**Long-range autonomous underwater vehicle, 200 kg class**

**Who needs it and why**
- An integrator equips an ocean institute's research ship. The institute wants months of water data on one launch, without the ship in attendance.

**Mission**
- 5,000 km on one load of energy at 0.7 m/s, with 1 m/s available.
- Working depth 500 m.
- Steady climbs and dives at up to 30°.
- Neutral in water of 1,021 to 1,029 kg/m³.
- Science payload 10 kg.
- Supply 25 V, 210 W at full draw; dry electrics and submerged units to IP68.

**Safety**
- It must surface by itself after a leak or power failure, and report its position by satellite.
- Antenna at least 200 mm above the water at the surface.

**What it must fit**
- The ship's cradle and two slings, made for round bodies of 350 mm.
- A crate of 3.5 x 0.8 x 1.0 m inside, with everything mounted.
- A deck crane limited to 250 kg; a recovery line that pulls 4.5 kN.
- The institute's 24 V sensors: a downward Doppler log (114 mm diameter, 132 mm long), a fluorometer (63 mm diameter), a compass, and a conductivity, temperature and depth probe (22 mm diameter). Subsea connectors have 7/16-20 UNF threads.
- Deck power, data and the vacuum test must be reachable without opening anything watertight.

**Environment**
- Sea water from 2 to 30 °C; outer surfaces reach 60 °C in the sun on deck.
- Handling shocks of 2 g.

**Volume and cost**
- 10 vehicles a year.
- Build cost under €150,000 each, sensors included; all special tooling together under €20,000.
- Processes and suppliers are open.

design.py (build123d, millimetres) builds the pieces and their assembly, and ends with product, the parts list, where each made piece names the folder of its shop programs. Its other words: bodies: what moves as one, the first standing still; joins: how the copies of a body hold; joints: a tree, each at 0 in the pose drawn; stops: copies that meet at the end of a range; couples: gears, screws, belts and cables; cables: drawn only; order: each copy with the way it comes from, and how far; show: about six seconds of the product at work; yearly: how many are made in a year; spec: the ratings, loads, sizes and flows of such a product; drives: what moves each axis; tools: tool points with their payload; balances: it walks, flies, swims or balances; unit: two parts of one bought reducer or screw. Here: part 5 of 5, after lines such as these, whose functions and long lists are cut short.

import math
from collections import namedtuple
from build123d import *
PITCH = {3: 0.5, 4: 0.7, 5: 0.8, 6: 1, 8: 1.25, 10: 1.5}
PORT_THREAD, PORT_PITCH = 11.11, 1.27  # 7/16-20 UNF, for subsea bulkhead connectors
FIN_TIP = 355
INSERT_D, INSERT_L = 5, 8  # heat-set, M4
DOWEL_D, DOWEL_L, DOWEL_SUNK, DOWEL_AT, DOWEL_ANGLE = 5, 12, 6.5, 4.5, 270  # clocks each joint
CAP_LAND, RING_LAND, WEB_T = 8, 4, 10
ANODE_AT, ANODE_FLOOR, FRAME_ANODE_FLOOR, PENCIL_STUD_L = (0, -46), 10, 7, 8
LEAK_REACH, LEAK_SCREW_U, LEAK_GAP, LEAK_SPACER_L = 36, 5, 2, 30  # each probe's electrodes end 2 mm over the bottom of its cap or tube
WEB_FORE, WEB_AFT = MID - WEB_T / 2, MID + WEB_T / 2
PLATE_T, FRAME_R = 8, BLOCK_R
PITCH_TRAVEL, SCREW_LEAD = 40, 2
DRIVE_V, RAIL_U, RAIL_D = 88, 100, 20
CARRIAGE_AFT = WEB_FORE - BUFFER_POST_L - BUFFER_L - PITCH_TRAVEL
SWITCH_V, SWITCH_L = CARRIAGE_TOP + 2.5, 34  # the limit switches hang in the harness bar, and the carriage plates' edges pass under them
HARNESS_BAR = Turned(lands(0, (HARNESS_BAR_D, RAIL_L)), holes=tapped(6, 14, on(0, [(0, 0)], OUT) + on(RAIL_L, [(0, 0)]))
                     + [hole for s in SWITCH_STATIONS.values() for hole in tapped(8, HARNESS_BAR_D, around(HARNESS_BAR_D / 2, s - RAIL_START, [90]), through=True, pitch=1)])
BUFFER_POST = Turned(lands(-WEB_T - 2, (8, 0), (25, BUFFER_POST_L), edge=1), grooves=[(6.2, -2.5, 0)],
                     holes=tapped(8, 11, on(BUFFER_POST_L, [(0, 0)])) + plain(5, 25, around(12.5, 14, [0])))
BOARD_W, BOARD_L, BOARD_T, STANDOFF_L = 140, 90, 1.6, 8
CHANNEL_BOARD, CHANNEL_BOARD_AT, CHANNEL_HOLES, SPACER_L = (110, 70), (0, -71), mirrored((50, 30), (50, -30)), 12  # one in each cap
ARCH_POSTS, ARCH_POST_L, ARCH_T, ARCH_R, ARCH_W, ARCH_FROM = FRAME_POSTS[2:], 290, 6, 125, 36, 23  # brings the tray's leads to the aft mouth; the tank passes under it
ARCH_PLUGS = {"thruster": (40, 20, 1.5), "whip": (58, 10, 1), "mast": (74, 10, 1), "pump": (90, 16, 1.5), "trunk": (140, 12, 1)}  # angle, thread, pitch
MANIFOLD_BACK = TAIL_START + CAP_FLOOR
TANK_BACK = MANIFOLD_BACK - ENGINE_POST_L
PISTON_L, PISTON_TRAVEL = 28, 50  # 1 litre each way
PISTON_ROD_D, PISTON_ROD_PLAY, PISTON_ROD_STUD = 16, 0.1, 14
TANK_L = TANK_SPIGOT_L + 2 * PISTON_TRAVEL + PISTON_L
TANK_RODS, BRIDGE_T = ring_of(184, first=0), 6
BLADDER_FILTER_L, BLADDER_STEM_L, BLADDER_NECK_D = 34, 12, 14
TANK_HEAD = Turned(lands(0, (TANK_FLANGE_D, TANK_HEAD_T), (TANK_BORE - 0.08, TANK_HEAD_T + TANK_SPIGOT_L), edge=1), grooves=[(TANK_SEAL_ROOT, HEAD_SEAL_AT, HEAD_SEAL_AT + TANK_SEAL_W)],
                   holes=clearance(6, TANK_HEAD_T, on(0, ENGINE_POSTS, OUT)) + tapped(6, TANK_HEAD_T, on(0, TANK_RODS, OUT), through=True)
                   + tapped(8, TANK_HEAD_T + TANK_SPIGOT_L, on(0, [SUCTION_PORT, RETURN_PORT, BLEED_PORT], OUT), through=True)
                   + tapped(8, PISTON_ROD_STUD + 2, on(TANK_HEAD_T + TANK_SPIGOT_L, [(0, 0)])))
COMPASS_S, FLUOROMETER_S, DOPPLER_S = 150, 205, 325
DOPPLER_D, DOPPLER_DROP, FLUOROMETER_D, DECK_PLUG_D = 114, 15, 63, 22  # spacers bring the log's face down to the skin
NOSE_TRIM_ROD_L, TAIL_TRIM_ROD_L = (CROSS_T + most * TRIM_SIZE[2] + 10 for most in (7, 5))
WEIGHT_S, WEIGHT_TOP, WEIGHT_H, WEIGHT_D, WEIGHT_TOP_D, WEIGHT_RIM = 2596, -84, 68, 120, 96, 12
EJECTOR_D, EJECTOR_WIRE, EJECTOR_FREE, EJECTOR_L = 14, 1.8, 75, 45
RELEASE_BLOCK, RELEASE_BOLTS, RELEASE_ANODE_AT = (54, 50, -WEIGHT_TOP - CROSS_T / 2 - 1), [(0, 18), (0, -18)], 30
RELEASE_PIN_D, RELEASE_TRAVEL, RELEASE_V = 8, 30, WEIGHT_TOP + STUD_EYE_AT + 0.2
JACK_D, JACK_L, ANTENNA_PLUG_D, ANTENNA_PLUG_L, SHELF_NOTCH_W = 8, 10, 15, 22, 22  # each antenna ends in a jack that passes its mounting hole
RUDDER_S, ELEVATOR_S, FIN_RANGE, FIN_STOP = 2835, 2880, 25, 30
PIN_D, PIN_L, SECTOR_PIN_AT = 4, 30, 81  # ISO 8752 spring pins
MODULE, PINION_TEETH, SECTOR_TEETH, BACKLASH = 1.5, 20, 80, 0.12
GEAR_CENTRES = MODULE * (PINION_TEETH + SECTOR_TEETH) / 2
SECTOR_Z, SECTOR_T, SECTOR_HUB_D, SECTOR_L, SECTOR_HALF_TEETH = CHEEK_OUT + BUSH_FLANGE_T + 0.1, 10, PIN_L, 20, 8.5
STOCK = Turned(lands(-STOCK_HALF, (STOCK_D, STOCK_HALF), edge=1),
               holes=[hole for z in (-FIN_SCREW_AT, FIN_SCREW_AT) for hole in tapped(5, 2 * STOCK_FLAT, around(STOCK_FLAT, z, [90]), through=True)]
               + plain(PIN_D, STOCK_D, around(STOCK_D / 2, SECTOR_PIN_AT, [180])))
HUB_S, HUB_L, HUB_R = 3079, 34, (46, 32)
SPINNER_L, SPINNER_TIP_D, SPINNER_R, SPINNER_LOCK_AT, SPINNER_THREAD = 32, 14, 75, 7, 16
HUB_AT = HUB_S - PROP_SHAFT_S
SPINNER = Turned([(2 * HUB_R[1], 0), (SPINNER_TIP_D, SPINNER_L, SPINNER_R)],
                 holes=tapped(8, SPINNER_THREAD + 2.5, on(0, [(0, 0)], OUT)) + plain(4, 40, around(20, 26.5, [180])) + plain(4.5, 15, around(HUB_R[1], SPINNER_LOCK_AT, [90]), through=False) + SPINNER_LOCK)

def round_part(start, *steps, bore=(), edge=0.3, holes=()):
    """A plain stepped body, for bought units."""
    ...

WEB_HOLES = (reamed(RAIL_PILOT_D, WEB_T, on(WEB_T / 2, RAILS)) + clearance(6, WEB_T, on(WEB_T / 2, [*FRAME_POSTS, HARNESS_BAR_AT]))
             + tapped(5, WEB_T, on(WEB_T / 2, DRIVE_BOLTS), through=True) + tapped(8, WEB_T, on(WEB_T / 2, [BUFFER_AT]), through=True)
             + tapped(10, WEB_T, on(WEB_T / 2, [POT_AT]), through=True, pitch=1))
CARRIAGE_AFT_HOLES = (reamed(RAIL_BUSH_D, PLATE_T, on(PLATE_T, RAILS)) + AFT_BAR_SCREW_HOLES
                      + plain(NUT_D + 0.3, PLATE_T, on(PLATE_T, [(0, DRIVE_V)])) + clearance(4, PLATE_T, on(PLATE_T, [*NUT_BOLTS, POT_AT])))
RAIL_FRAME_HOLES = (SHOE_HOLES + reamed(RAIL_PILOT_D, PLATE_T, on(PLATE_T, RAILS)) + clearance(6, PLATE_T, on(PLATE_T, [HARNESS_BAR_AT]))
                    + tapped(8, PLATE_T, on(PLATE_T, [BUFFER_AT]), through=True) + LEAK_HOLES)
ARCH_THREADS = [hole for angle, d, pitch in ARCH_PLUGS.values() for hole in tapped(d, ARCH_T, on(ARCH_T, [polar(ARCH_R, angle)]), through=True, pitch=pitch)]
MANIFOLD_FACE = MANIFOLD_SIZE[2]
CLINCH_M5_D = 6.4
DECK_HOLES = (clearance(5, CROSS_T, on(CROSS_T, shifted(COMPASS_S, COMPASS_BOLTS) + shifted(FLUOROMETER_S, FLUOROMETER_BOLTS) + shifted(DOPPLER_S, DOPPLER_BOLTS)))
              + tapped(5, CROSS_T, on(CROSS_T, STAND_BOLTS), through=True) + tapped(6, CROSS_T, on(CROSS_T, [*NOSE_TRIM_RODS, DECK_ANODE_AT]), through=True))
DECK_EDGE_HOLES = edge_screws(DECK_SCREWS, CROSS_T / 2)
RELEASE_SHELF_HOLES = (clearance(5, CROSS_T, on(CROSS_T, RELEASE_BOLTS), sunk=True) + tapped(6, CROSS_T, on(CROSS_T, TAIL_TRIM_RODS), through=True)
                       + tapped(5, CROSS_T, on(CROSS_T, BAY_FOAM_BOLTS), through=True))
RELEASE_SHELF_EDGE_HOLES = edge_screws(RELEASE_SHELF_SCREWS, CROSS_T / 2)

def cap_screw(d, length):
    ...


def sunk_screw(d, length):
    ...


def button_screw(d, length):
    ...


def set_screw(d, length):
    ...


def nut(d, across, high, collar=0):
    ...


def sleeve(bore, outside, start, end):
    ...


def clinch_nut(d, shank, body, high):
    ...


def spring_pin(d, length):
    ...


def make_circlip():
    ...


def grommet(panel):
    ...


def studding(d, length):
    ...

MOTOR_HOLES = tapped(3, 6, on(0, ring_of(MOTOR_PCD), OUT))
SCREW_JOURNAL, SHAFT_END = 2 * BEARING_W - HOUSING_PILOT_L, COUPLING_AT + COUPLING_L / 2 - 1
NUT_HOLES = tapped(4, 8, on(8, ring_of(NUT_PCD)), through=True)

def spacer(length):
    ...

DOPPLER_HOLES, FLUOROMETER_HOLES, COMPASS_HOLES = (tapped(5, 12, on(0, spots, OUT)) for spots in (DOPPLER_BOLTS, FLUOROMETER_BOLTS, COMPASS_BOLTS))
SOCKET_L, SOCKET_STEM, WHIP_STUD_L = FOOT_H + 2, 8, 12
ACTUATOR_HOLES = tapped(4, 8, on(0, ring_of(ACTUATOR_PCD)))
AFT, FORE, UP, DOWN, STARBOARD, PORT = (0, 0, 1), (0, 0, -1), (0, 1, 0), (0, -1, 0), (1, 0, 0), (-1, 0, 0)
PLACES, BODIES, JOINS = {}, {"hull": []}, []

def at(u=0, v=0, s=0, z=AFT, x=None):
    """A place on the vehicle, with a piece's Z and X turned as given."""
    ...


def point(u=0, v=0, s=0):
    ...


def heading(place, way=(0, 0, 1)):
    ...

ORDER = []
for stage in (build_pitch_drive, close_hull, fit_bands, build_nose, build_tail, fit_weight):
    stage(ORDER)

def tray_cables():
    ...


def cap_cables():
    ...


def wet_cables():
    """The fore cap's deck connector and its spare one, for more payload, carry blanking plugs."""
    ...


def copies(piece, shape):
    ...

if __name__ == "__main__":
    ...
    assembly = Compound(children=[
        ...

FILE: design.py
        *copies("Cap screw M5x55", cap_screw(5, 55)),  # Cap screw M5x55
        *copies("Cap screw M6x16", cap_screw(6, 16)),  # Cap screw M6x16
        *copies("Cap screw M6x20", cap_screw(6, 20)),  # Cap screw M6x20
        *copies("Sunk screw M4x10", sunk_screw(4, 10)),  # Sunk screw M4x10
        *copies("Sunk screw M4x16", sunk_screw(4, 16)),  # Sunk screw M4x16
        *copies("Sunk screw M5x16", sunk_screw(5, 16)),  # Sunk screw M5x16
        *copies("Sunk screw M5x20", sunk_screw(5, 20)),  # Sunk screw M5x20
        *copies("Sunk screw M6x20", sunk_screw(6, 20)),  # Sunk screw M6x20
        *copies("Sunk screw M8x20", sunk_screw(8, 20)),  # Sunk screw M8x20
        *copies("Sunk screw M8x25", sunk_screw(8, 25)),  # Sunk screw M8x25
        *copies("Button screw M4x16", button_screw(4, 16)),  # Button screw M4x16
        *copies("Set screw M4x6", set_screw(4, 6)),  # Set screw M4x6
        *copies("Set screw M4x10", set_screw(4, 10)),  # Set screw M4x10
        *copies("Set screw M5x6", set_screw(5, 6)),  # Set screw M5x6
        *copies("Lock nut M4", nut(4, 7, 3.2, 1.8)),  # Lock nut M4
        *copies("Lock nut M5", nut(5, 8, 4.7, 1.5)),  # Lock nut M5
        *copies("Lock nut M6", nut(6, 10, 5.2, 1.8)),  # Lock nut M6
        *copies("Thin nut M8x1", nut(8, 13, 4)),  # Thin nut M8x1
        *copies("Thin nut M10", nut(10, 16, 5)),  # Thin nut M10
        *copies("Thin nut M12x1", nut(12, 18, 6)),  # Thin nut M12x1
        *copies("Wide washer M5", sleeve(5.3, 15, 0, 1.2)),  # Wide washer M5
        *copies("Thick washer M6", sleeve(6.4, 17, 0, 3)),  # Thick washer M6
        *copies("Clinch nut M3", clinch_nut(3, 4.2, 6.3, 1.5)),  # Clinch nut M3
        *copies("Clinch nut M5", clinch_nut(5, CLINCH_M5_D, 8.7, 2)),  # Clinch nut M5
        *copies("Standoff", sleeve(3, 4.2, 0, STANDOFF_L)),  # Standoff
        *copies("Board spacer", spacer(SPACER_L)),  # Board spacer
        *copies("Probe spacer", spacer(LEAK_SPACER_L)),  # Probe spacer
        *copies("Doppler spacer", sleeve(5.3, 10, 0, DOPPLER_DROP)),  # Doppler spacer
        *copies("Insert M5", sleeve(5, 6, -8, 0)),  # Insert M5
        *copies("Insert M4", sleeve(4, INSERT_D, -INSERT_L, 0)),  # Insert M4
        *copies("Tank rod", studding(6, 165)),  # Tank rod
        *copies("Nose trim rod", studding(6, NOSE_TRIM_ROD_L)),  # Nose trim rod
        *copies("Tail trim rod", studding(6, TAIL_TRIM_ROD_L)),  # Tail trim rod
        *copies("Spring pin", spring_pin(PIN_D, PIN_L)),  # Spring pin
        *copies("Dowel", round_part(0, (DOWEL_D, DOWEL_L), edge=0.5)),  # Dowel
        *copies("Circlip", make_circlip()),  # Circlip
        *copies("Web grommet", grommet(WEB_T)),  # Web grommet
        *copies("Frame grommet", grommet(PLATE_T)),  # Frame grommet
    ])


def hinge(name, body, where, way, **words):
    return {"name": name, "type": "hinge", "on": "hull", "moves": body, "at": point(*where), "axis": heading(at(), way), **words}


def slide(name, body, where, way, travel, **words):
    return {**hinge(name, body, where, way, range=travel, **words), "type": "slide"}


def inner_threads(holes):
    return [{"male": False, "d": h.tap, "pitch": h.pitch, "from": list(h.at), "to": list(Vector(h.at) + Vector(h.along) * h.tap_depth)} for h in holes if h.tap]


def thread(d, pitch, start, end, male=True):
    return [{"male": male, "d": d, "pitch": pitch, "from": [0, 0, start], "to": [0, 0, end]}]


def made(material, finish, **words):
    return {"material": material, "finish": finish, **words}


def unit(name, material, finish, grams, threads=()):
    return {"bought": name, "material": material, "finish": finish, "grams": grams, **({"threads": threads} if threads else {})}


def standard(name, finish="stainless steel 316"):
    return {"bought": name, "finish": finish}


def seal(name):
    return {"bought": name, "material": "rubber NBR", "finish": "black rubber"}


ALUMINIUM, SHEET_ALUMINIUM, STAINLESS, TITANIUM, ACETAL = "aluminium 6061-T6", "aluminium 5052-H32", "stainless steel 316", "titanium grade 2", "acetal (POM)"
YELLOW, FIN_YELLOW, OCHRE, RED, HARD_ANODISED = "#f5e318 plastic", "#f5dc1e paint", "#dfc872 paint", "#e42a24 paint", "#3b3f44 anodised aluminium"
PORT_STEM = lambda depth: thread(PORT_THREAD, PORT_PITCH, 0, -depth)
ARCH_STEM = lambda name: thread(*ARCH_PLUGS[name][1:], 0, -ARCH_T - 4)
SPACER_THREADS = lambda length: thread(3, PITCH[3], 0, -6) + thread(3, PITCH[3], length, length - 7, male=False)
JACK_THREAD = lambda start: thread(JACK_D, 0.75, -start, -start - JACK_L)
WET_CONNECTOR = lambda poles: unit(f"wet-mate bulkhead connector 7/16-20, {poles} poles 10 A, with face seal and keyed plug", "rubber CR", "black rubber", 60, PORT_STEM(16))
LEAD_SCREW_SET, FIN_ACTUATOR = "lead screw Tr12x2, ends machined, with bronze flange nut", "oil-filled rotary actuator 24 V 10 W, brushless, self-locking 150:1, 1.5 N m, 3 N m peak, absolute encoder, RS-485"
PITCH_MOTOR, PUMP_MOTOR = "DC gear motor 32 mm 24 V 15 W, planetary 50:1, 60 rpm, with encoder", "brushless gear motor 32 mm 24 V 50 W, planetary 4:1, with Hall sensors"
PUMP, FRAMELESS = "cartridge piston pump 0.1 cm3/rev 100 bar, with check valves and O-rings", "frameless brushless motor 60 x 30, 16 poles, 24 V 100 W, with Hall sensors"
MAGNETIC_COUPLING = "magnet coupling, 8 poles on back iron, 3.5 N m, inner rotor 26 x 30, outer rotor 45 x 32 in a welded and ground jacket of 316"
POTENTIOMETER, RELEASE = "linear potentiometer 10k, 100 mm stroke", "subsea linear actuator 24 V 10 W, 30 mm stroke, 250 N, with backup cell and timer"

PIECES = {
    "Hull tube": made(ALUMINIUM, OCHRE),
    "End cap": made(ALUMINIUM, HARD_ANODISED),
    "Joint ring": made(ALUMINIUM, HARD_ANODISED, threads=inner_threads(WEB_HOLES)),
    "Lifting eye": made(STAINLESS, STAINLESS),
    "Joint band": made(STAINLESS, STAINLESS),
    "Strap": made(STAINLESS, STAINLESS),
    "Nose top": made("ASA", YELLOW),
    "Nose belly": made("ASA", YELLOW),
    "Tail top": made("ASA", YELLOW),
    "Tail belly": made("ASA", YELLOW),
    "Hatch": made("PA12", FIN_YELLOW),
    "Hatch frame": made("PA12", "black plastic"),
    "Fairing bush": made(STAINLESS, STAINLESS),
    "Rail": made(STAINLESS, STAINLESS),
    "Harness bar": made(ALUMINIUM, "aluminium", threads=inner_threads(HARNESS_BAR.holes)),
    "Sliding pack bar": made(ALUMINIUM, "aluminium"),
    "Fixed pack bar": made(ALUMINIUM, "aluminium"),

    "Buffer post": made(ALUMINIUM, "aluminium", threads=thread(8, PITCH[8], -2.5, -WEB_T - 2) + inner_threads(BUFFER_POST.holes)),
    "Rail bush": made(ACETAL, "white plastic"),
    "Rail frame": made(ALUMINIUM, "aluminium", threads=inner_threads(RAIL_FRAME_HOLES)),
    "Carriage fore plate": made(ALUMINIUM, "aluminium"),
    "Carriage aft plate": made(ALUMINIUM, "aluminium", threads=inner_threads(CARRIAGE_AFT_HOLES)),
    "Screw housing": made(ALUMINIUM, "aluminium"),
    "Motor lantern": made(ALUMINIUM, "aluminium"),
    "Coupling": made(STAINLESS, STAINLESS),
    "Frame post": made(ALUMINIUM, "aluminium"),
    "Pack frame": made(ALUMINIUM, "aluminium"),
    "Tray": made(SHEET_ALUMINIUM, "aluminium"),
    "Power board": made("FR4", "green plastic"),
    "Control board": made("FR4", "green plastic"),
    "Channel board": made("FR4", "green plastic"),
    "Arch post": made(ALUMINIUM, "aluminium"),
    "Plug arch": made(ALUMINIUM, "aluminium", threads=inner_threads(ARCH_THREADS)),
    "Manifold": made(ALUMINIUM, "aluminium"),
    "Engine post": made(ALUMINIUM, "aluminium", threads=thread(6, 1, -2, -10)),
    "Tank head": made(ALUMINIUM, "aluminium", threads=inner_threads(TANK_HEAD.holes)),
    "Tank barrel": made(ALUMINIUM, HARD_ANODISED),
    "Tank piston": made(ACETAL, "white plastic"),
    "Tank bridge": made(ALUMINIUM, "aluminium"),
    "Piston guide": made(STAINLESS, STAINLESS, threads=thread(8, PITCH[8], -2.5, -PISTON_ROD_STUD)),
    "Bladder basket": made("PA12", "white plastic"),
    "Basket lid": made("PA12", "white plastic"),
    "Nose cheek": made(SHEET_ALUMINIUM, HARD_ANODISED),
    "Nose deck": made(ALUMINIUM, HARD_ANODISED, threads=inner_threads(DECK_HOLES + DECK_EDGE_HOLES)),
    "Probe stand": made(SHEET_ALUMINIUM, HARD_ANODISED),
    "Probe clamp": made(ACETAL, "white plastic"),
    "Intake duct": made("PA12", "black plastic"),
    "Trim weight": made(STAINLESS, STAINLESS),
    "Release shelf": made(ALUMINIUM, HARD_ANODISED, threads=inner_threads(RELEASE_SHELF_HOLES + RELEASE_SHELF_EDGE_HOLES)),
    "Release block": made(ALUMINIUM, HARD_ANODISED),
    "Drop weight": made("mild steel S235", "zinc steel"),
    "Weight stud": made(STAINLESS, STAINLESS),
    "Nose foam": made("foam", "#d8c9a3 plastic"),
    "Tail foam": made("foam", "#d8c9a3 plastic"),
    "Stern foam": made("foam", "#d8c9a3 plastic"),
    "Bay foam": made("foam", "#d8c9a3 plastic"),
    "Tail cheek": made(SHEET_ALUMINIUM, HARD_ANODISED),
    "Mast shelf": made(ALUMINIUM, HARD_ANODISED),
    "Fore rib": made(ACETAL, "black plastic"),
    "Middle rib": made(ACETAL, "black plastic"),
    "Stern rib": made(ALUMINIUM, HARD_ANODISED),
    "Mast foot": made(ALUMINIUM, "aluminium"),
    "Mast": made("PA12", RED),
    "Mast lid": made("PA12", RED),
    "Whip bracket": made(SHEET_ALUMINIUM, HARD_ANODISED),
    "Rudder plate": made(ALUMINIUM, HARD_ANODISED),
    "Fin stock": made(STAINLESS, STAINLESS, threads=inner_threads(STOCK.holes)),
    "Shaft bush": made(ACETAL, "white plastic"),
    "Stock collar": made(STAINLESS, STAINLESS),
    "Sector": made(ACETAL, "white plastic"),
    "Pinion": made(STAINLESS, STAINLESS),
    "Rudder": made("PA12", FIN_YELLOW),
    "Elevator": made("PA12", FIN_YELLOW),
    "Motor pod": made(ALUMINIUM, HARD_ANODISED),
    "Pod lid": made(ALUMINIUM, HARD_ANODISED),
    "Motor shaft": made(STAINLESS, STAINLESS),
    "Barrier can": made(TITANIUM, TITANIUM),
    "Stern housing": made(ALUMINIUM, HARD_ANODISED),
    "Rotor bush": made(ACETAL, "white plastic"),
    "Propeller shaft": made(TITANIUM, TITANIUM, threads=thread(8, 1.25, HUB_AT + HUB_L, HUB_AT + HUB_L + SPINNER_THREAD)),
    "Propeller": made("PA12", "#23272e paint"),
    "Spinner": made(ACETAL, "black plastic", threads=inner_threads(SPINNER.holes)),
    "Cell block": unit("lithium primary battery, 49 D cells 7S7P, 25.2 V 91 Ah, in holders on four spacer sleeves, with fuse, blocking diode, protection, thermistor and keyed plug", "PVC", "#2f5fa8 plastic", 5000),
    "Pitch motor": unit(PITCH_MOTOR, STAINLESS, "black paint", 370, inner_threads(MOTOR_HOLES)),
    "Pitch motor shaft": unit(PITCH_MOTOR, STAINLESS, STAINLESS, 7),
    "Pump motor": unit(PUMP_MOTOR, STAINLESS, "black paint", 370, inner_threads(MOTOR_HOLES)),
    "Pump motor shaft": unit(PUMP_MOTOR, STAINLESS, STAINLESS, 7),
    "Lead screw": unit(LEAD_SCREW_SET, "steel C45", "steel", 170, thread(10, 0.75, SCREW_JOURNAL, SCREW_JOURNAL + 11)),
    "Lead nut": unit(LEAD_SCREW_SET, "phosphor bronze", "phosphor bronze", 135, inner_threads(NUT_HOLES)),
    "Lock nut": unit("bearing lock nut M10x0.75", "steel C45", "blackened steel", 9, thread(10, 0.75, 0, 9, male=False)),
    "Bearing outer ring": standard("BEARING 6000", "steel"),
    "Bearing inner ring": standard("BEARING 6000", "steel"),
    "Potentiometer": unit(POTENTIOMETER, ALUMINIUM, "aluminium", 80, thread(10, 1, 0, -WEB_T)),
    "Potentiometer rod": unit(POTENTIOMETER, STAINLESS, STAINLESS, 34, thread(4, 0.7, -2, -15)),
    "Limit switch": unit("inductive proximity sensor M8x1, 24 V, NPN normally closed, factor 1, non-flush, range 4 mm", STAINLESS, STAINLESS, 11, thread(8, 1, 0, SWITCH_L)),
    "Leak probe": unit("leak probe 5 V, two gilt electrodes on a card 18 x 41, with lead and keyed plug", "FR4", "green plastic", 3),
    "Buffer": unit("rubber buffer 30 x 15 on a steel plate with M8 stud, 300 N/mm", "rubber NR", "black rubber", 25, thread(8, PITCH[8], 0, -PLATE_T)),
    "Pack washer": unit("rubber washer 16 x 24 x 6, 70 Shore A", "rubber EPDM", "black rubber", 1.8),
    "Frame shoe": unit("levelling glide M4 x 12 with a nylon pad of 10 mm", STAINLESS, "white plastic", 1.8, thread(4, 0.7, 0, -12)),
    "Thruster driver": unit("brushless motor controller 24 V 10 A, RS-485", ALUMINIUM, "#23272e paint", 90),
    "Pump driver": unit("brushless motor controller 24 V 5 A, RS-485", ALUMINIUM, "#23272e paint", 90),
    "Mission computer": unit("low-power computer module 5 V 1 W", ALUMINIUM, "aluminium", 70),
    "Satellite modem": unit("satellite modem with position receiver, UHF radio and backup cell for its beacon, 5 V 1.5 W", ALUMINIUM, "aluminium", 110),
    "Pump": unit(PUMP, STAINLESS, STAINLESS, 330),
    "Pump shaft": unit(PUMP, STAINLESS, STAINLESS, 8),
    "Return valve": unit("solenoid poppet cartridge valve M16x1.5, normally closed, 0.6 mm orifice, 24 V 8 W, 100 bar, with O-rings", STAINLESS, "black paint", 190, thread(16, 1.5, 0, -10)),
    "Relief valve": unit("cartridge relief valve M16x1.5, 70 bar, with O-rings", STAINLESS, STAINLESS, 90, thread(16, 1.5, 0, -10)),
    "Gallery plug": unit("sealing plug M8 with bonded seal", STAINLESS, STAINLESS, 7, thread(8, 1.25, 0, -7)),
    "Fill valve": unit("self-sealing fill and bleed coupling M8, 400 bar, with bonded seal and cap", STAINLESS, STAINLESS, 20, thread(8, 1.25, 0, -7)),
    "Hose nipple": unit("hose nipple M8 for 6 mm hose, with bonded seal and ferrule", STAINLESS, STAINLESS, 9, thread(8, 1.25, 0, -7)),
    "Suction filter": unit("in-line oil filter 25 um, M8 to 6 mm hose, with bonded seal and ferrule", STAINLESS, STAINLESS, 55, thread(8, 1.25, 0, -9)),
    "Level sensor": unit("optical distance sensor M12x1, 5 V, analogue out", STAINLESS, STAINLESS, 25, thread(12, 1, 0, -BRIDGE_T - 10)),
    "Cut-off switch": unit("optical proximity switch M12x1, 24 V 0.5 A, normally closed, set to 10 mm", STAINLESS, STAINLESS, 25, thread(12, 1, 0, -BRIDGE_T - 10)),
    "Bladder": unit("fabric-reinforced pillow bladder for oil, 2.2 L, 169 x 148 x 100 when full, with swivel 7/16-20 stem and face seal", "rubber NBR", "black rubber", 160, PORT_STEM(BLADDER_STEM_L)),
    "Bladder filter": unit("in-line oil filter 25 um, pleated mesh for flow both ways, 100 bar, 7/16-20 male and female, with face seal", STAINLESS, STAINLESS, 75,
                           PORT_STEM(14) + thread(PORT_THREAD, PORT_PITCH, BLADDER_FILTER_L, BLADDER_FILTER_L - BLADDER_STEM_L - 2, male=False)),
    "Connector": WET_CONNECTOR(4),
    "Elevator connector": WET_CONNECTOR(5),
    "Release connector": WET_CONNECTOR(6),
    "Thruster connector": WET_CONNECTOR(8),
    "Deck connector": unit("right-angle wet-mate bulkhead connector 7/16-20, swivel stem, 7 poles 10 A, with face seal and blanking plug", "rubber CR", "black rubber", 70, PORT_STEM(16)),
    "Coax connector": unit("subsea coaxial bulkhead connector 7/16-20, 50 ohm, female, with face seal and plug", "rubber CR", "black rubber", 60, PORT_STEM(16)),
    "Whip connector": unit("subsea coaxial bulkhead connector 7/16-20, 50 ohm, male, with face seal and plug", "rubber CR", "black rubber", 60, PORT_STEM(16)),
    "Thruster plug": unit("panel socket M20x1.5, 8 poles 10 A, with keyed plug", "PA6", "black plastic", 25, ARCH_STEM("thruster")),
    "Pump plug": unit("panel socket M16x1.5, 8 poles 5 A, with keyed plug", "PA6", "black plastic", 16, ARCH_STEM("pump")),
    "Trunk plug": unit("panel socket M12x1, 5 poles 4 A, with keyed plug", "PA6", "black plastic", 10, ARCH_STEM("trunk")),
    "Coax plug": unit("coaxial panel socket M10x1, 50 ohm, with plug", "brass C360", "nickel", 20, ARCH_STEM("mast")),
    "Mast socket": unit("subsea coaxial in-line socket 10 mm, M8x0.75, 50 ohm", "rubber CR", "black rubber", 12, JACK_THREAD(SOCKET_L)),
    "Antenna plug": unit("subsea coaxial cable plug with locking sleeve M8x0.75, 50 ohm", "rubber CR", "black rubber", 8, thread(JACK_D, 0.75, 0, JACK_L + 1, male=False)),
    "Vacuum port": unit("right-angle vacuum port 7/16-20, swivel stem, with face seal, check valve and sealed cap", TITANIUM, TITANIUM, 50, PORT_STEM(16)),
    "Port blank": unit("blanking screw 7/16-20 with face seal", TITANIUM, TITANIUM, 14, PORT_STEM(14)),
    "Hull relief valve": unit("self-resetting battery housing relief valve 7/16-20 with face seal, blows off at 0.15 bar, tight to 600 bar from outside", TITANIUM, TITANIUM, 35, PORT_STEM(14)),
    "Magnetic switch": unit("latching magnetic reed switch M8x1, 30 V 0.5 A", "brass C360", "nickel", 15, thread(8, 1, 0, -10)),
    "Depth sensor": unit("pressure sensor 60 bar 7/16-20, 5 V, isolated, with face seal", STAINLESS, STAINLESS, 70, PORT_STEM(16)),
    "Doppler log": unit("Doppler velocity log 600 kHz, 24 V 3 W", ACETAL, "#23272e plastic", 1900, inner_threads(DOPPLER_HOLES)),
    "Fluorometer": unit("chlorophyll and turbidity sensor 24 V 0.6 W", ACETAL, "black plastic", 450, inner_threads(FLUOROMETER_HOLES)),
    "Compass": unit("subsea compass and attitude sensor 24 V 0.3 W", ACETAL, "black plastic", 130, inner_threads(COMPASS_HOLES)),
    "CTD probe": unit("pumped conductivity, temperature and depth sensor 24 V 0.2 W", TITANIUM, "#6a7078 paint", 260),
    "Release actuator": unit(RELEASE, TITANIUM, TITANIUM, 230, thread(12, 1, 0, -12)),
    "Release pin": unit(RELEASE, STAINLESS, STAINLESS, 23),
    "Ejector spring": unit(f"compression spring {EJECTOR_D} x {EJECTOR_WIRE}, free length {EJECTOR_FREE}, 18 active coils, 2.8 N/mm", STAINLESS, STAINLESS, 15),
    "Anode": unit("zinc anode 52 x 52 x 8", "zinc", "zinc", 145),
    "Hull anode": unit("zinc button anode 50 x 20", "zinc", "zinc", 265),
    "Frame anode": unit("zinc disc anode 40 x 16", "zinc", "zinc", 130),
    "Pod anode": unit("zinc pencil anode 12 x 30 with M6 stud", "zinc", "zinc", 26, thread(6, 1, 0, -PENCIL_STUD_L)),
    "Whip antenna": unit("UHF whip antenna with M10 stud that ends in a coaxial jack", "rubber CR", "black rubber", 70, thread(10, 1.5, 0, -WHIP_STUD_L) + JACK_THREAD(WHIP_STUD_L)),
    "Satellite antenna": unit("satellite data and positioning antenna 48 mm", "PC", "white plastic", 55),
    "Fin actuator": unit(FIN_ACTUATOR, ALUMINIUM, "#23272e paint", 390, inner_threads(ACTUATOR_HOLES)),
    "Fin actuator shaft": unit(FIN_ACTUATOR, STAINLESS, STAINLESS, 15),
    "Stator": unit(FRAMELESS, "electrical steel M270-35A", "copper", 420),
    "Rotor": unit(FRAMELESS, "steel C45", "steel", 195),
    "Inner magnets": unit(MAGNETIC_COUPLING, "steel C45", "steel", 110),
    "Outer magnets": unit(MAGNETIC_COUPLING, STAINLESS, STAINLESS, 260),
    "Penetrator": unit("cable penetrator M10 with face seal", TITANIUM, TITANIUM, 14, thread(10, 1.5, 0, -12)),
    "Hull seal": seal("ORING 320x5.3"),
    "Tank seal": seal("ORING 154x3"),
    "Guide seal": seal("ORING 16x2.5"),
    "Port seal": seal("ORING 16.5x2"),
    "Lid seal": seal("ORING 56x2"),
    "Can seal": seal("ORING 36x2"),
    "Cap screw M3x6": standard("ISO4762 M3x6"),
    "Cap screw M3x10": standard("ISO4762 M3x10"),
    "Cap screw M3x16": standard("ISO4762 M3x16"),
    "Cap screw M4x10": standard("ISO4762 M4x10"),
    "Cap screw M4x16": standard("ISO4762 M4x16"),
    "Cap screw M4x20": standard("ISO4762 M4x20"),
    "Cap screw M5x12": standard("ISO4762 M5x12"),
    "Cap screw M5x16": standard("ISO4762 M5x16"),
    "Cap screw M5x20": standard("ISO4762 M5x20"),
    "Cap screw M5x30": standard("ISO4762 M5x30"),
    "Cap screw M5x35": standard("ISO4762 M5x35"),
    "Cap screw M5x40": standard("ISO4762 M5x40"),
    "Cap screw M5x55": standard("ISO4762 M5x55"),
    "Cap screw M6x16": standard("ISO4762 M6x16"),
    "Cap screw M6x20": standard("ISO4762 M6x20"),
    "Sunk screw M4x10": standard("ISO10642 M4x10"),
    "Sunk screw M4x16": standard("ISO10642 M4x16"),
    "Sunk screw M5x16": standard("ISO10642 M5x16"),
    "Sunk screw M5x20": standard("ISO10642 M5x20"),
    "Sunk screw M6x20": standard("ISO10642 M6x20"),
    "Sunk screw M8x20": standard("ISO10642 M8x20"),
    "Sunk screw M8x25": standard("ISO10642 M8x25"),
    "Button screw M4x16": standard("ISO7380 M4x16"),
    "Set screw M4x6": standard("ISO4026 M4x6"),
    "Set screw M4x10": standard("ISO4026 M4x10"),
    "Set screw M5x6": standard("ISO4026 M5x6"),
    "Lock nut M4": standard("ISO10511 M4"),
    "Lock nut M5": standard("ISO7040 M5"),
    "Lock nut M6": standard("ISO7040 M6"),
    "Thin nut M8x1": standard("ISO4035 M8x1"),
    "Thin nut M10": standard("ISO4035 M10"),
    "Thin nut M12x1": standard("ISO4035 M12x1"),
    "Wide washer M5": unit("washer DIN 9021 M5", STAINLESS, STAINLESS, 1.5),
    "Thick washer M6": unit("washer DIN 7349 M6", STAINLESS, STAINLESS, 4.6),
    "Clinch nut M3": standard("CLINCH M3"),
    "Clinch nut M5": standard("CLINCH M5"),
    "Standoff": standard("STANDOFF M3x8"),
    "Board spacer": unit("hexagon spacer M3 x 12, male and female", STAINLESS, STAINLESS, 2.4, SPACER_THREADS(SPACER_L)),
    "Probe spacer": unit("hexagon spacer M3 x 30, male and female", STAINLESS, STAINLESS, 6, SPACER_THREADS(LEAK_SPACER_L)),
    "Doppler spacer": unit("spacer sleeve 10 x 5.3 x 15", STAINLESS, STAINLESS, 6.7),
    "Insert M5": standard("INSERT M5x8", "brass"),
    "Insert M4": standard("INSERT M4x8"),
    "Tank rod": standard("ROD M6x165"),
    "Nose trim rod": standard(f"ROD M6x{NOSE_TRIM_ROD_L}"),
    "Tail trim rod": standard(f"ROD M6x{TAIL_TRIM_ROD_L}"),
    "Spring pin": unit("spring pin ISO 8752 4 x 30", STAINLESS, STAINLESS, 1.9),
    "Dowel": standard(f"ISO2338 {DOWEL_D}x{DOWEL_L}"),
    "Circlip": unit("circlip DIN 471 25 x 1.2", STAINLESS, STAINLESS, 1.9),
    "Web grommet": unit("rubber grommet 28 for a 10 mm wall", "rubber NBR", "black rubber", 5),
    "Frame grommet": unit("rubber grommet 28 for an 8 mm wall", "rubber NBR", "black rubber", 4),
}
for name, piece in PIECES.items():
    if "bought" not in piece:
        piece["folder"] = name.lower().replace(" ", "_")

product = {
    "name": "Long-range autonomous underwater vehicle",
    "yearly": 10,
    "balances": True,
    "pieces": PIECES,
    "bodies": BODIES,
    # Every screw that has no lock nut, but for the hatch's two, goes in with thread locker, which is not listed as a join
    "joins": JOINS,
    "joints": [
        hinge("propeller", "propeller", (0, 0, HUB_S), AFT),
        hinge("rudder", "rudders", (0, 0, RUDDER_S), UP, range=[-FIN_RANGE, FIN_RANGE]),
        hinge("rudder pinion", "rudders pinion", (0, SECTOR_Z, RUDDER_S - GEAR_CENTRES), UP),
        hinge("elevator", "elevators", (0, 0, ELEVATOR_S), STARBOARD, range=[-FIN_RANGE, FIN_RANGE]),
        hinge("elevator pinion", "elevators pinion", (SECTOR_Z, 0, ELEVATOR_S - GEAR_CENTRES), STARBOARD),
        slide("pitch", "pitch mass", (0, DRIVE_V, CARRIAGE_AFT), AFT, [-PITCH_TRAVEL, PITCH_TRAVEL]),
        hinge("lead screw", "lead screw", (0, DRIVE_V, WEB_AFT), AFT),
        hinge("pump", "pump", (0, 0, MANIFOLD_BACK - MANIFOLD_FACE), FORE),
        # Only oil links pump and piston, 200 turns to the millimetre: the pump draws it toward the head, the sea drives it back through the return valve
        slide("oil level", "tank piston", (0, 0, TANK_BACK - TANK_L / 2), FORE, [-PISTON_TRAVEL, PISTON_TRAVEL], holds_by="load"),
        slide("release", "release pin", (0, RELEASE_V, WEIGHT_S - RELEASE_BLOCK[0]), FORE, [0, RELEASE_TRAVEL]),
        slide("drop", "drop weight", (0, WEIGHT_TOP, WEIGHT_S), DOWN, [0, 120], comes_out=True, after={"release": RELEASE_TRAVEL}, holds_by=["Weight stud-1", "Release pin-1"]),
    ],
    "stops": [
        {"joint": "pitch", "at": PITCH_TRAVEL, "between": ["Carriage aft plate-1", "Buffer-1"]},
        {"joint": "pitch", "at": -PITCH_TRAVEL, "between": ["Carriage fore plate-1", "Buffer-2"]},
        {"joint": "oil level", "at": PISTON_TRAVEL, "between": ["Tank piston-1", "Tank bridge-1"]},
        {"joint": "oil level", "at": -PISTON_TRAVEL, "between": ["Tank piston-1", "Tank head-1"]},
    ],
    "couples": [
        {"follows": "rudder pinion", "drive": "rudder", "ratio": -SECTOR_TEETH / PINION_TEETH, "between": ["Pinion-1", "Sector-1"]},
        {"follows": "elevator pinion", "drive": "elevator", "ratio": -SECTOR_TEETH / PINION_TEETH, "between": ["Pinion-2", "Sector-2"]},
        {"follows": "lead screw", "drive": "pitch", "ratio": -360 / SCREW_LEAD, "between": ["Lead screw-1", "Lead nut-1"], "unit": True},
    ],
    "drives": [
        {"joint": "propeller", "by": ["Stator-1", "Rotor-1"], "rated": 1.1, "peak": 2.5, "speed": 3600},
        {"joint": "rudder", "by": ["Fin actuator-2", "Fin actuator shaft-2"], "rated": 5, "peak": 9, "speed": 15},
        {"joint": "elevator", "by": ["Fin actuator-1", "Fin actuator shaft-1"], "rated": 5, "peak": 9, "speed": 15},
        {"joint": "pitch", "by": ["Pitch motor-1", "Pitch motor shaft-1"], "rated": 500, "peak": 1000, "speed": 2},
        {"joint": "pump", "by": ["Pump motor-1", "Pump motor shaft-1"], "rated": 0.18, "peak": 0.4, "speed": 12000},
        {"joint": "release", "by": ["Release actuator-1", "Release pin-1"], "rated": 250, "peak": 350, "speed": 15},
    ],
    # The payload is all the science sensors together, the drawn ones among them; trim weights come off for the rest, and the water carries it
    "tools": [{"on": "Nose deck-1", "at": point(0, 0, DOPPLER_S), "payload_kg": 10}],
    # Rails: 25 V from both packs (13 blocks, 30 kWh), each block behind its own diode, each pack through a 10 A fuse on the power board;
    #   under 9 A with every drive at its rating. Thruster (7 A), pump (5 A) and control board (7 A) have a fuse each, all in holders.
    #   On deck, 27 V and 3 A come by the fore cap's deck connector, with a data port of their own, through a fuse and a diode to the same bus.
    #   Switched 25 V behind the power board's main transistor, which the magnetic switch on the tray works: it is the stop, and cuts every drive.
    #   5 V, 1 A from the converter on the control board, held up behind a diode, for its controller, the computer, the modem and the dry sensors.
    #   Fore and aft trunks, 25 V and RS-485, each with a 3 A fuse and a port of its own on the control board, feed the channel boards in the caps.
    #   There every wet unit has its own 1.5 A fuse, switch, freewheel diode and socket, and a transceiver on its own 5 V fuse, so a flooded lead takes nothing else with it.
    #   All transceivers bear 60 V on their lines, and read an idle, open or shorted pair as idle. Every bus socket has a 32 V TVS array beside it.
    # Every cable has a socket to itself, and only sockets of one voltage and function take the same plug.
    #   On the aft cap no two are alike: rudder 4 poles, elevator 5, release 6, thruster 8, mast female, whip male.
    # Thruster motor (6 A peak) and its Hall sensors: thruster driver, by the arch, a connector of the aft cap and the pod's penetrator.
    # Rudder and elevator actuators (0.4 A each, 1 A peak) with their encoders, and the release (0.5 A): a channel each of the aft board.
    # Pitch motor and its encoder: H-bridge on the control board, which also reads the potentiometer and the hull's pressure.
    #   The bridge limits the motor to 0.64 A, which gives the drive's peak force; its rated force takes 0.34 A.
    #   Each limit switch, or a break in its lead, blocks the bridge's input for its own direction, whatever the controller does.
    # Leak probes: the two in the tubes on the control board, the one in each cap on its channel board; any of them drops the weight.
    # Pump motor (3 A) and its Hall sensors: pump driver, by the arch. Level sensor: gauge socket of the aft board.
    # Return valve (0.35 A): a channel of the aft board, through the cut-off switch, which shuts it 6 mm before the piston meets the bridge; without power it is shut.
    # CTD, fluorometer, compass, Doppler log and the spare connector (0.5 A in all): a channel each of the fore board. Depth sensor: its gauge socket.
    # Mast and whip: coaxial leads to the modem, by the arch; with the bus dead the modem sends its position on its own cell.
    # No drive has a brake: the lead screw and the actuators lock themselves.
    "cables": tray_cables() + cap_cables() + wet_cables(),
    "order": ORDER,
    "show": [
        {"move": {"propeller": 720, "oil level": 40, "pitch": -PITCH_TRAVEL, "elevator": FIN_RANGE}, "seconds": 1.5, "steady": True},
        {"move": {"propeller": 1440, "pitch": 0, "elevator": 0, "rudder": FIN_RANGE}, "seconds": 1.5, "steady": True},
        {"move": {"propeller": 2160, "pump": 1440, "oil level": -40, "pitch": PITCH_TRAVEL, "elevator": -FIN_RANGE, "rudder": -FIN_RANGE}, "seconds": 1.5, "steady": True},
        {"move": {"propeller": 2880, "pitch": 0, "elevator": 0, "rudder": 0, "release": RELEASE_TRAVEL}, "seconds": 2, "steady": True},
        {"move": {"drop": 120}, "seconds": 0.7},
    ],
    # IP68 holds for the hull, the motor pod and the bought wet units; nose and tail are meant to flood
    "spec": {"grams": 200000, "size": [2 * FIN_TIP, HUB_S + HUB_L + SPINNER_L, None], "volts": 25, "watts": 210, "ip": 68,
             "loads": [{"on": fin, "newtons": 40, "way": heading(at(), way)} for fin, way in (("Rudder-1", STARBOARD), ("Elevator-1", UP))]
             + [{"joint": "propeller", "newton_metres": 2.5}, {"on": "Lifting eye-1", "newtons": 4500, "way": heading(at(), UP)}]},
}
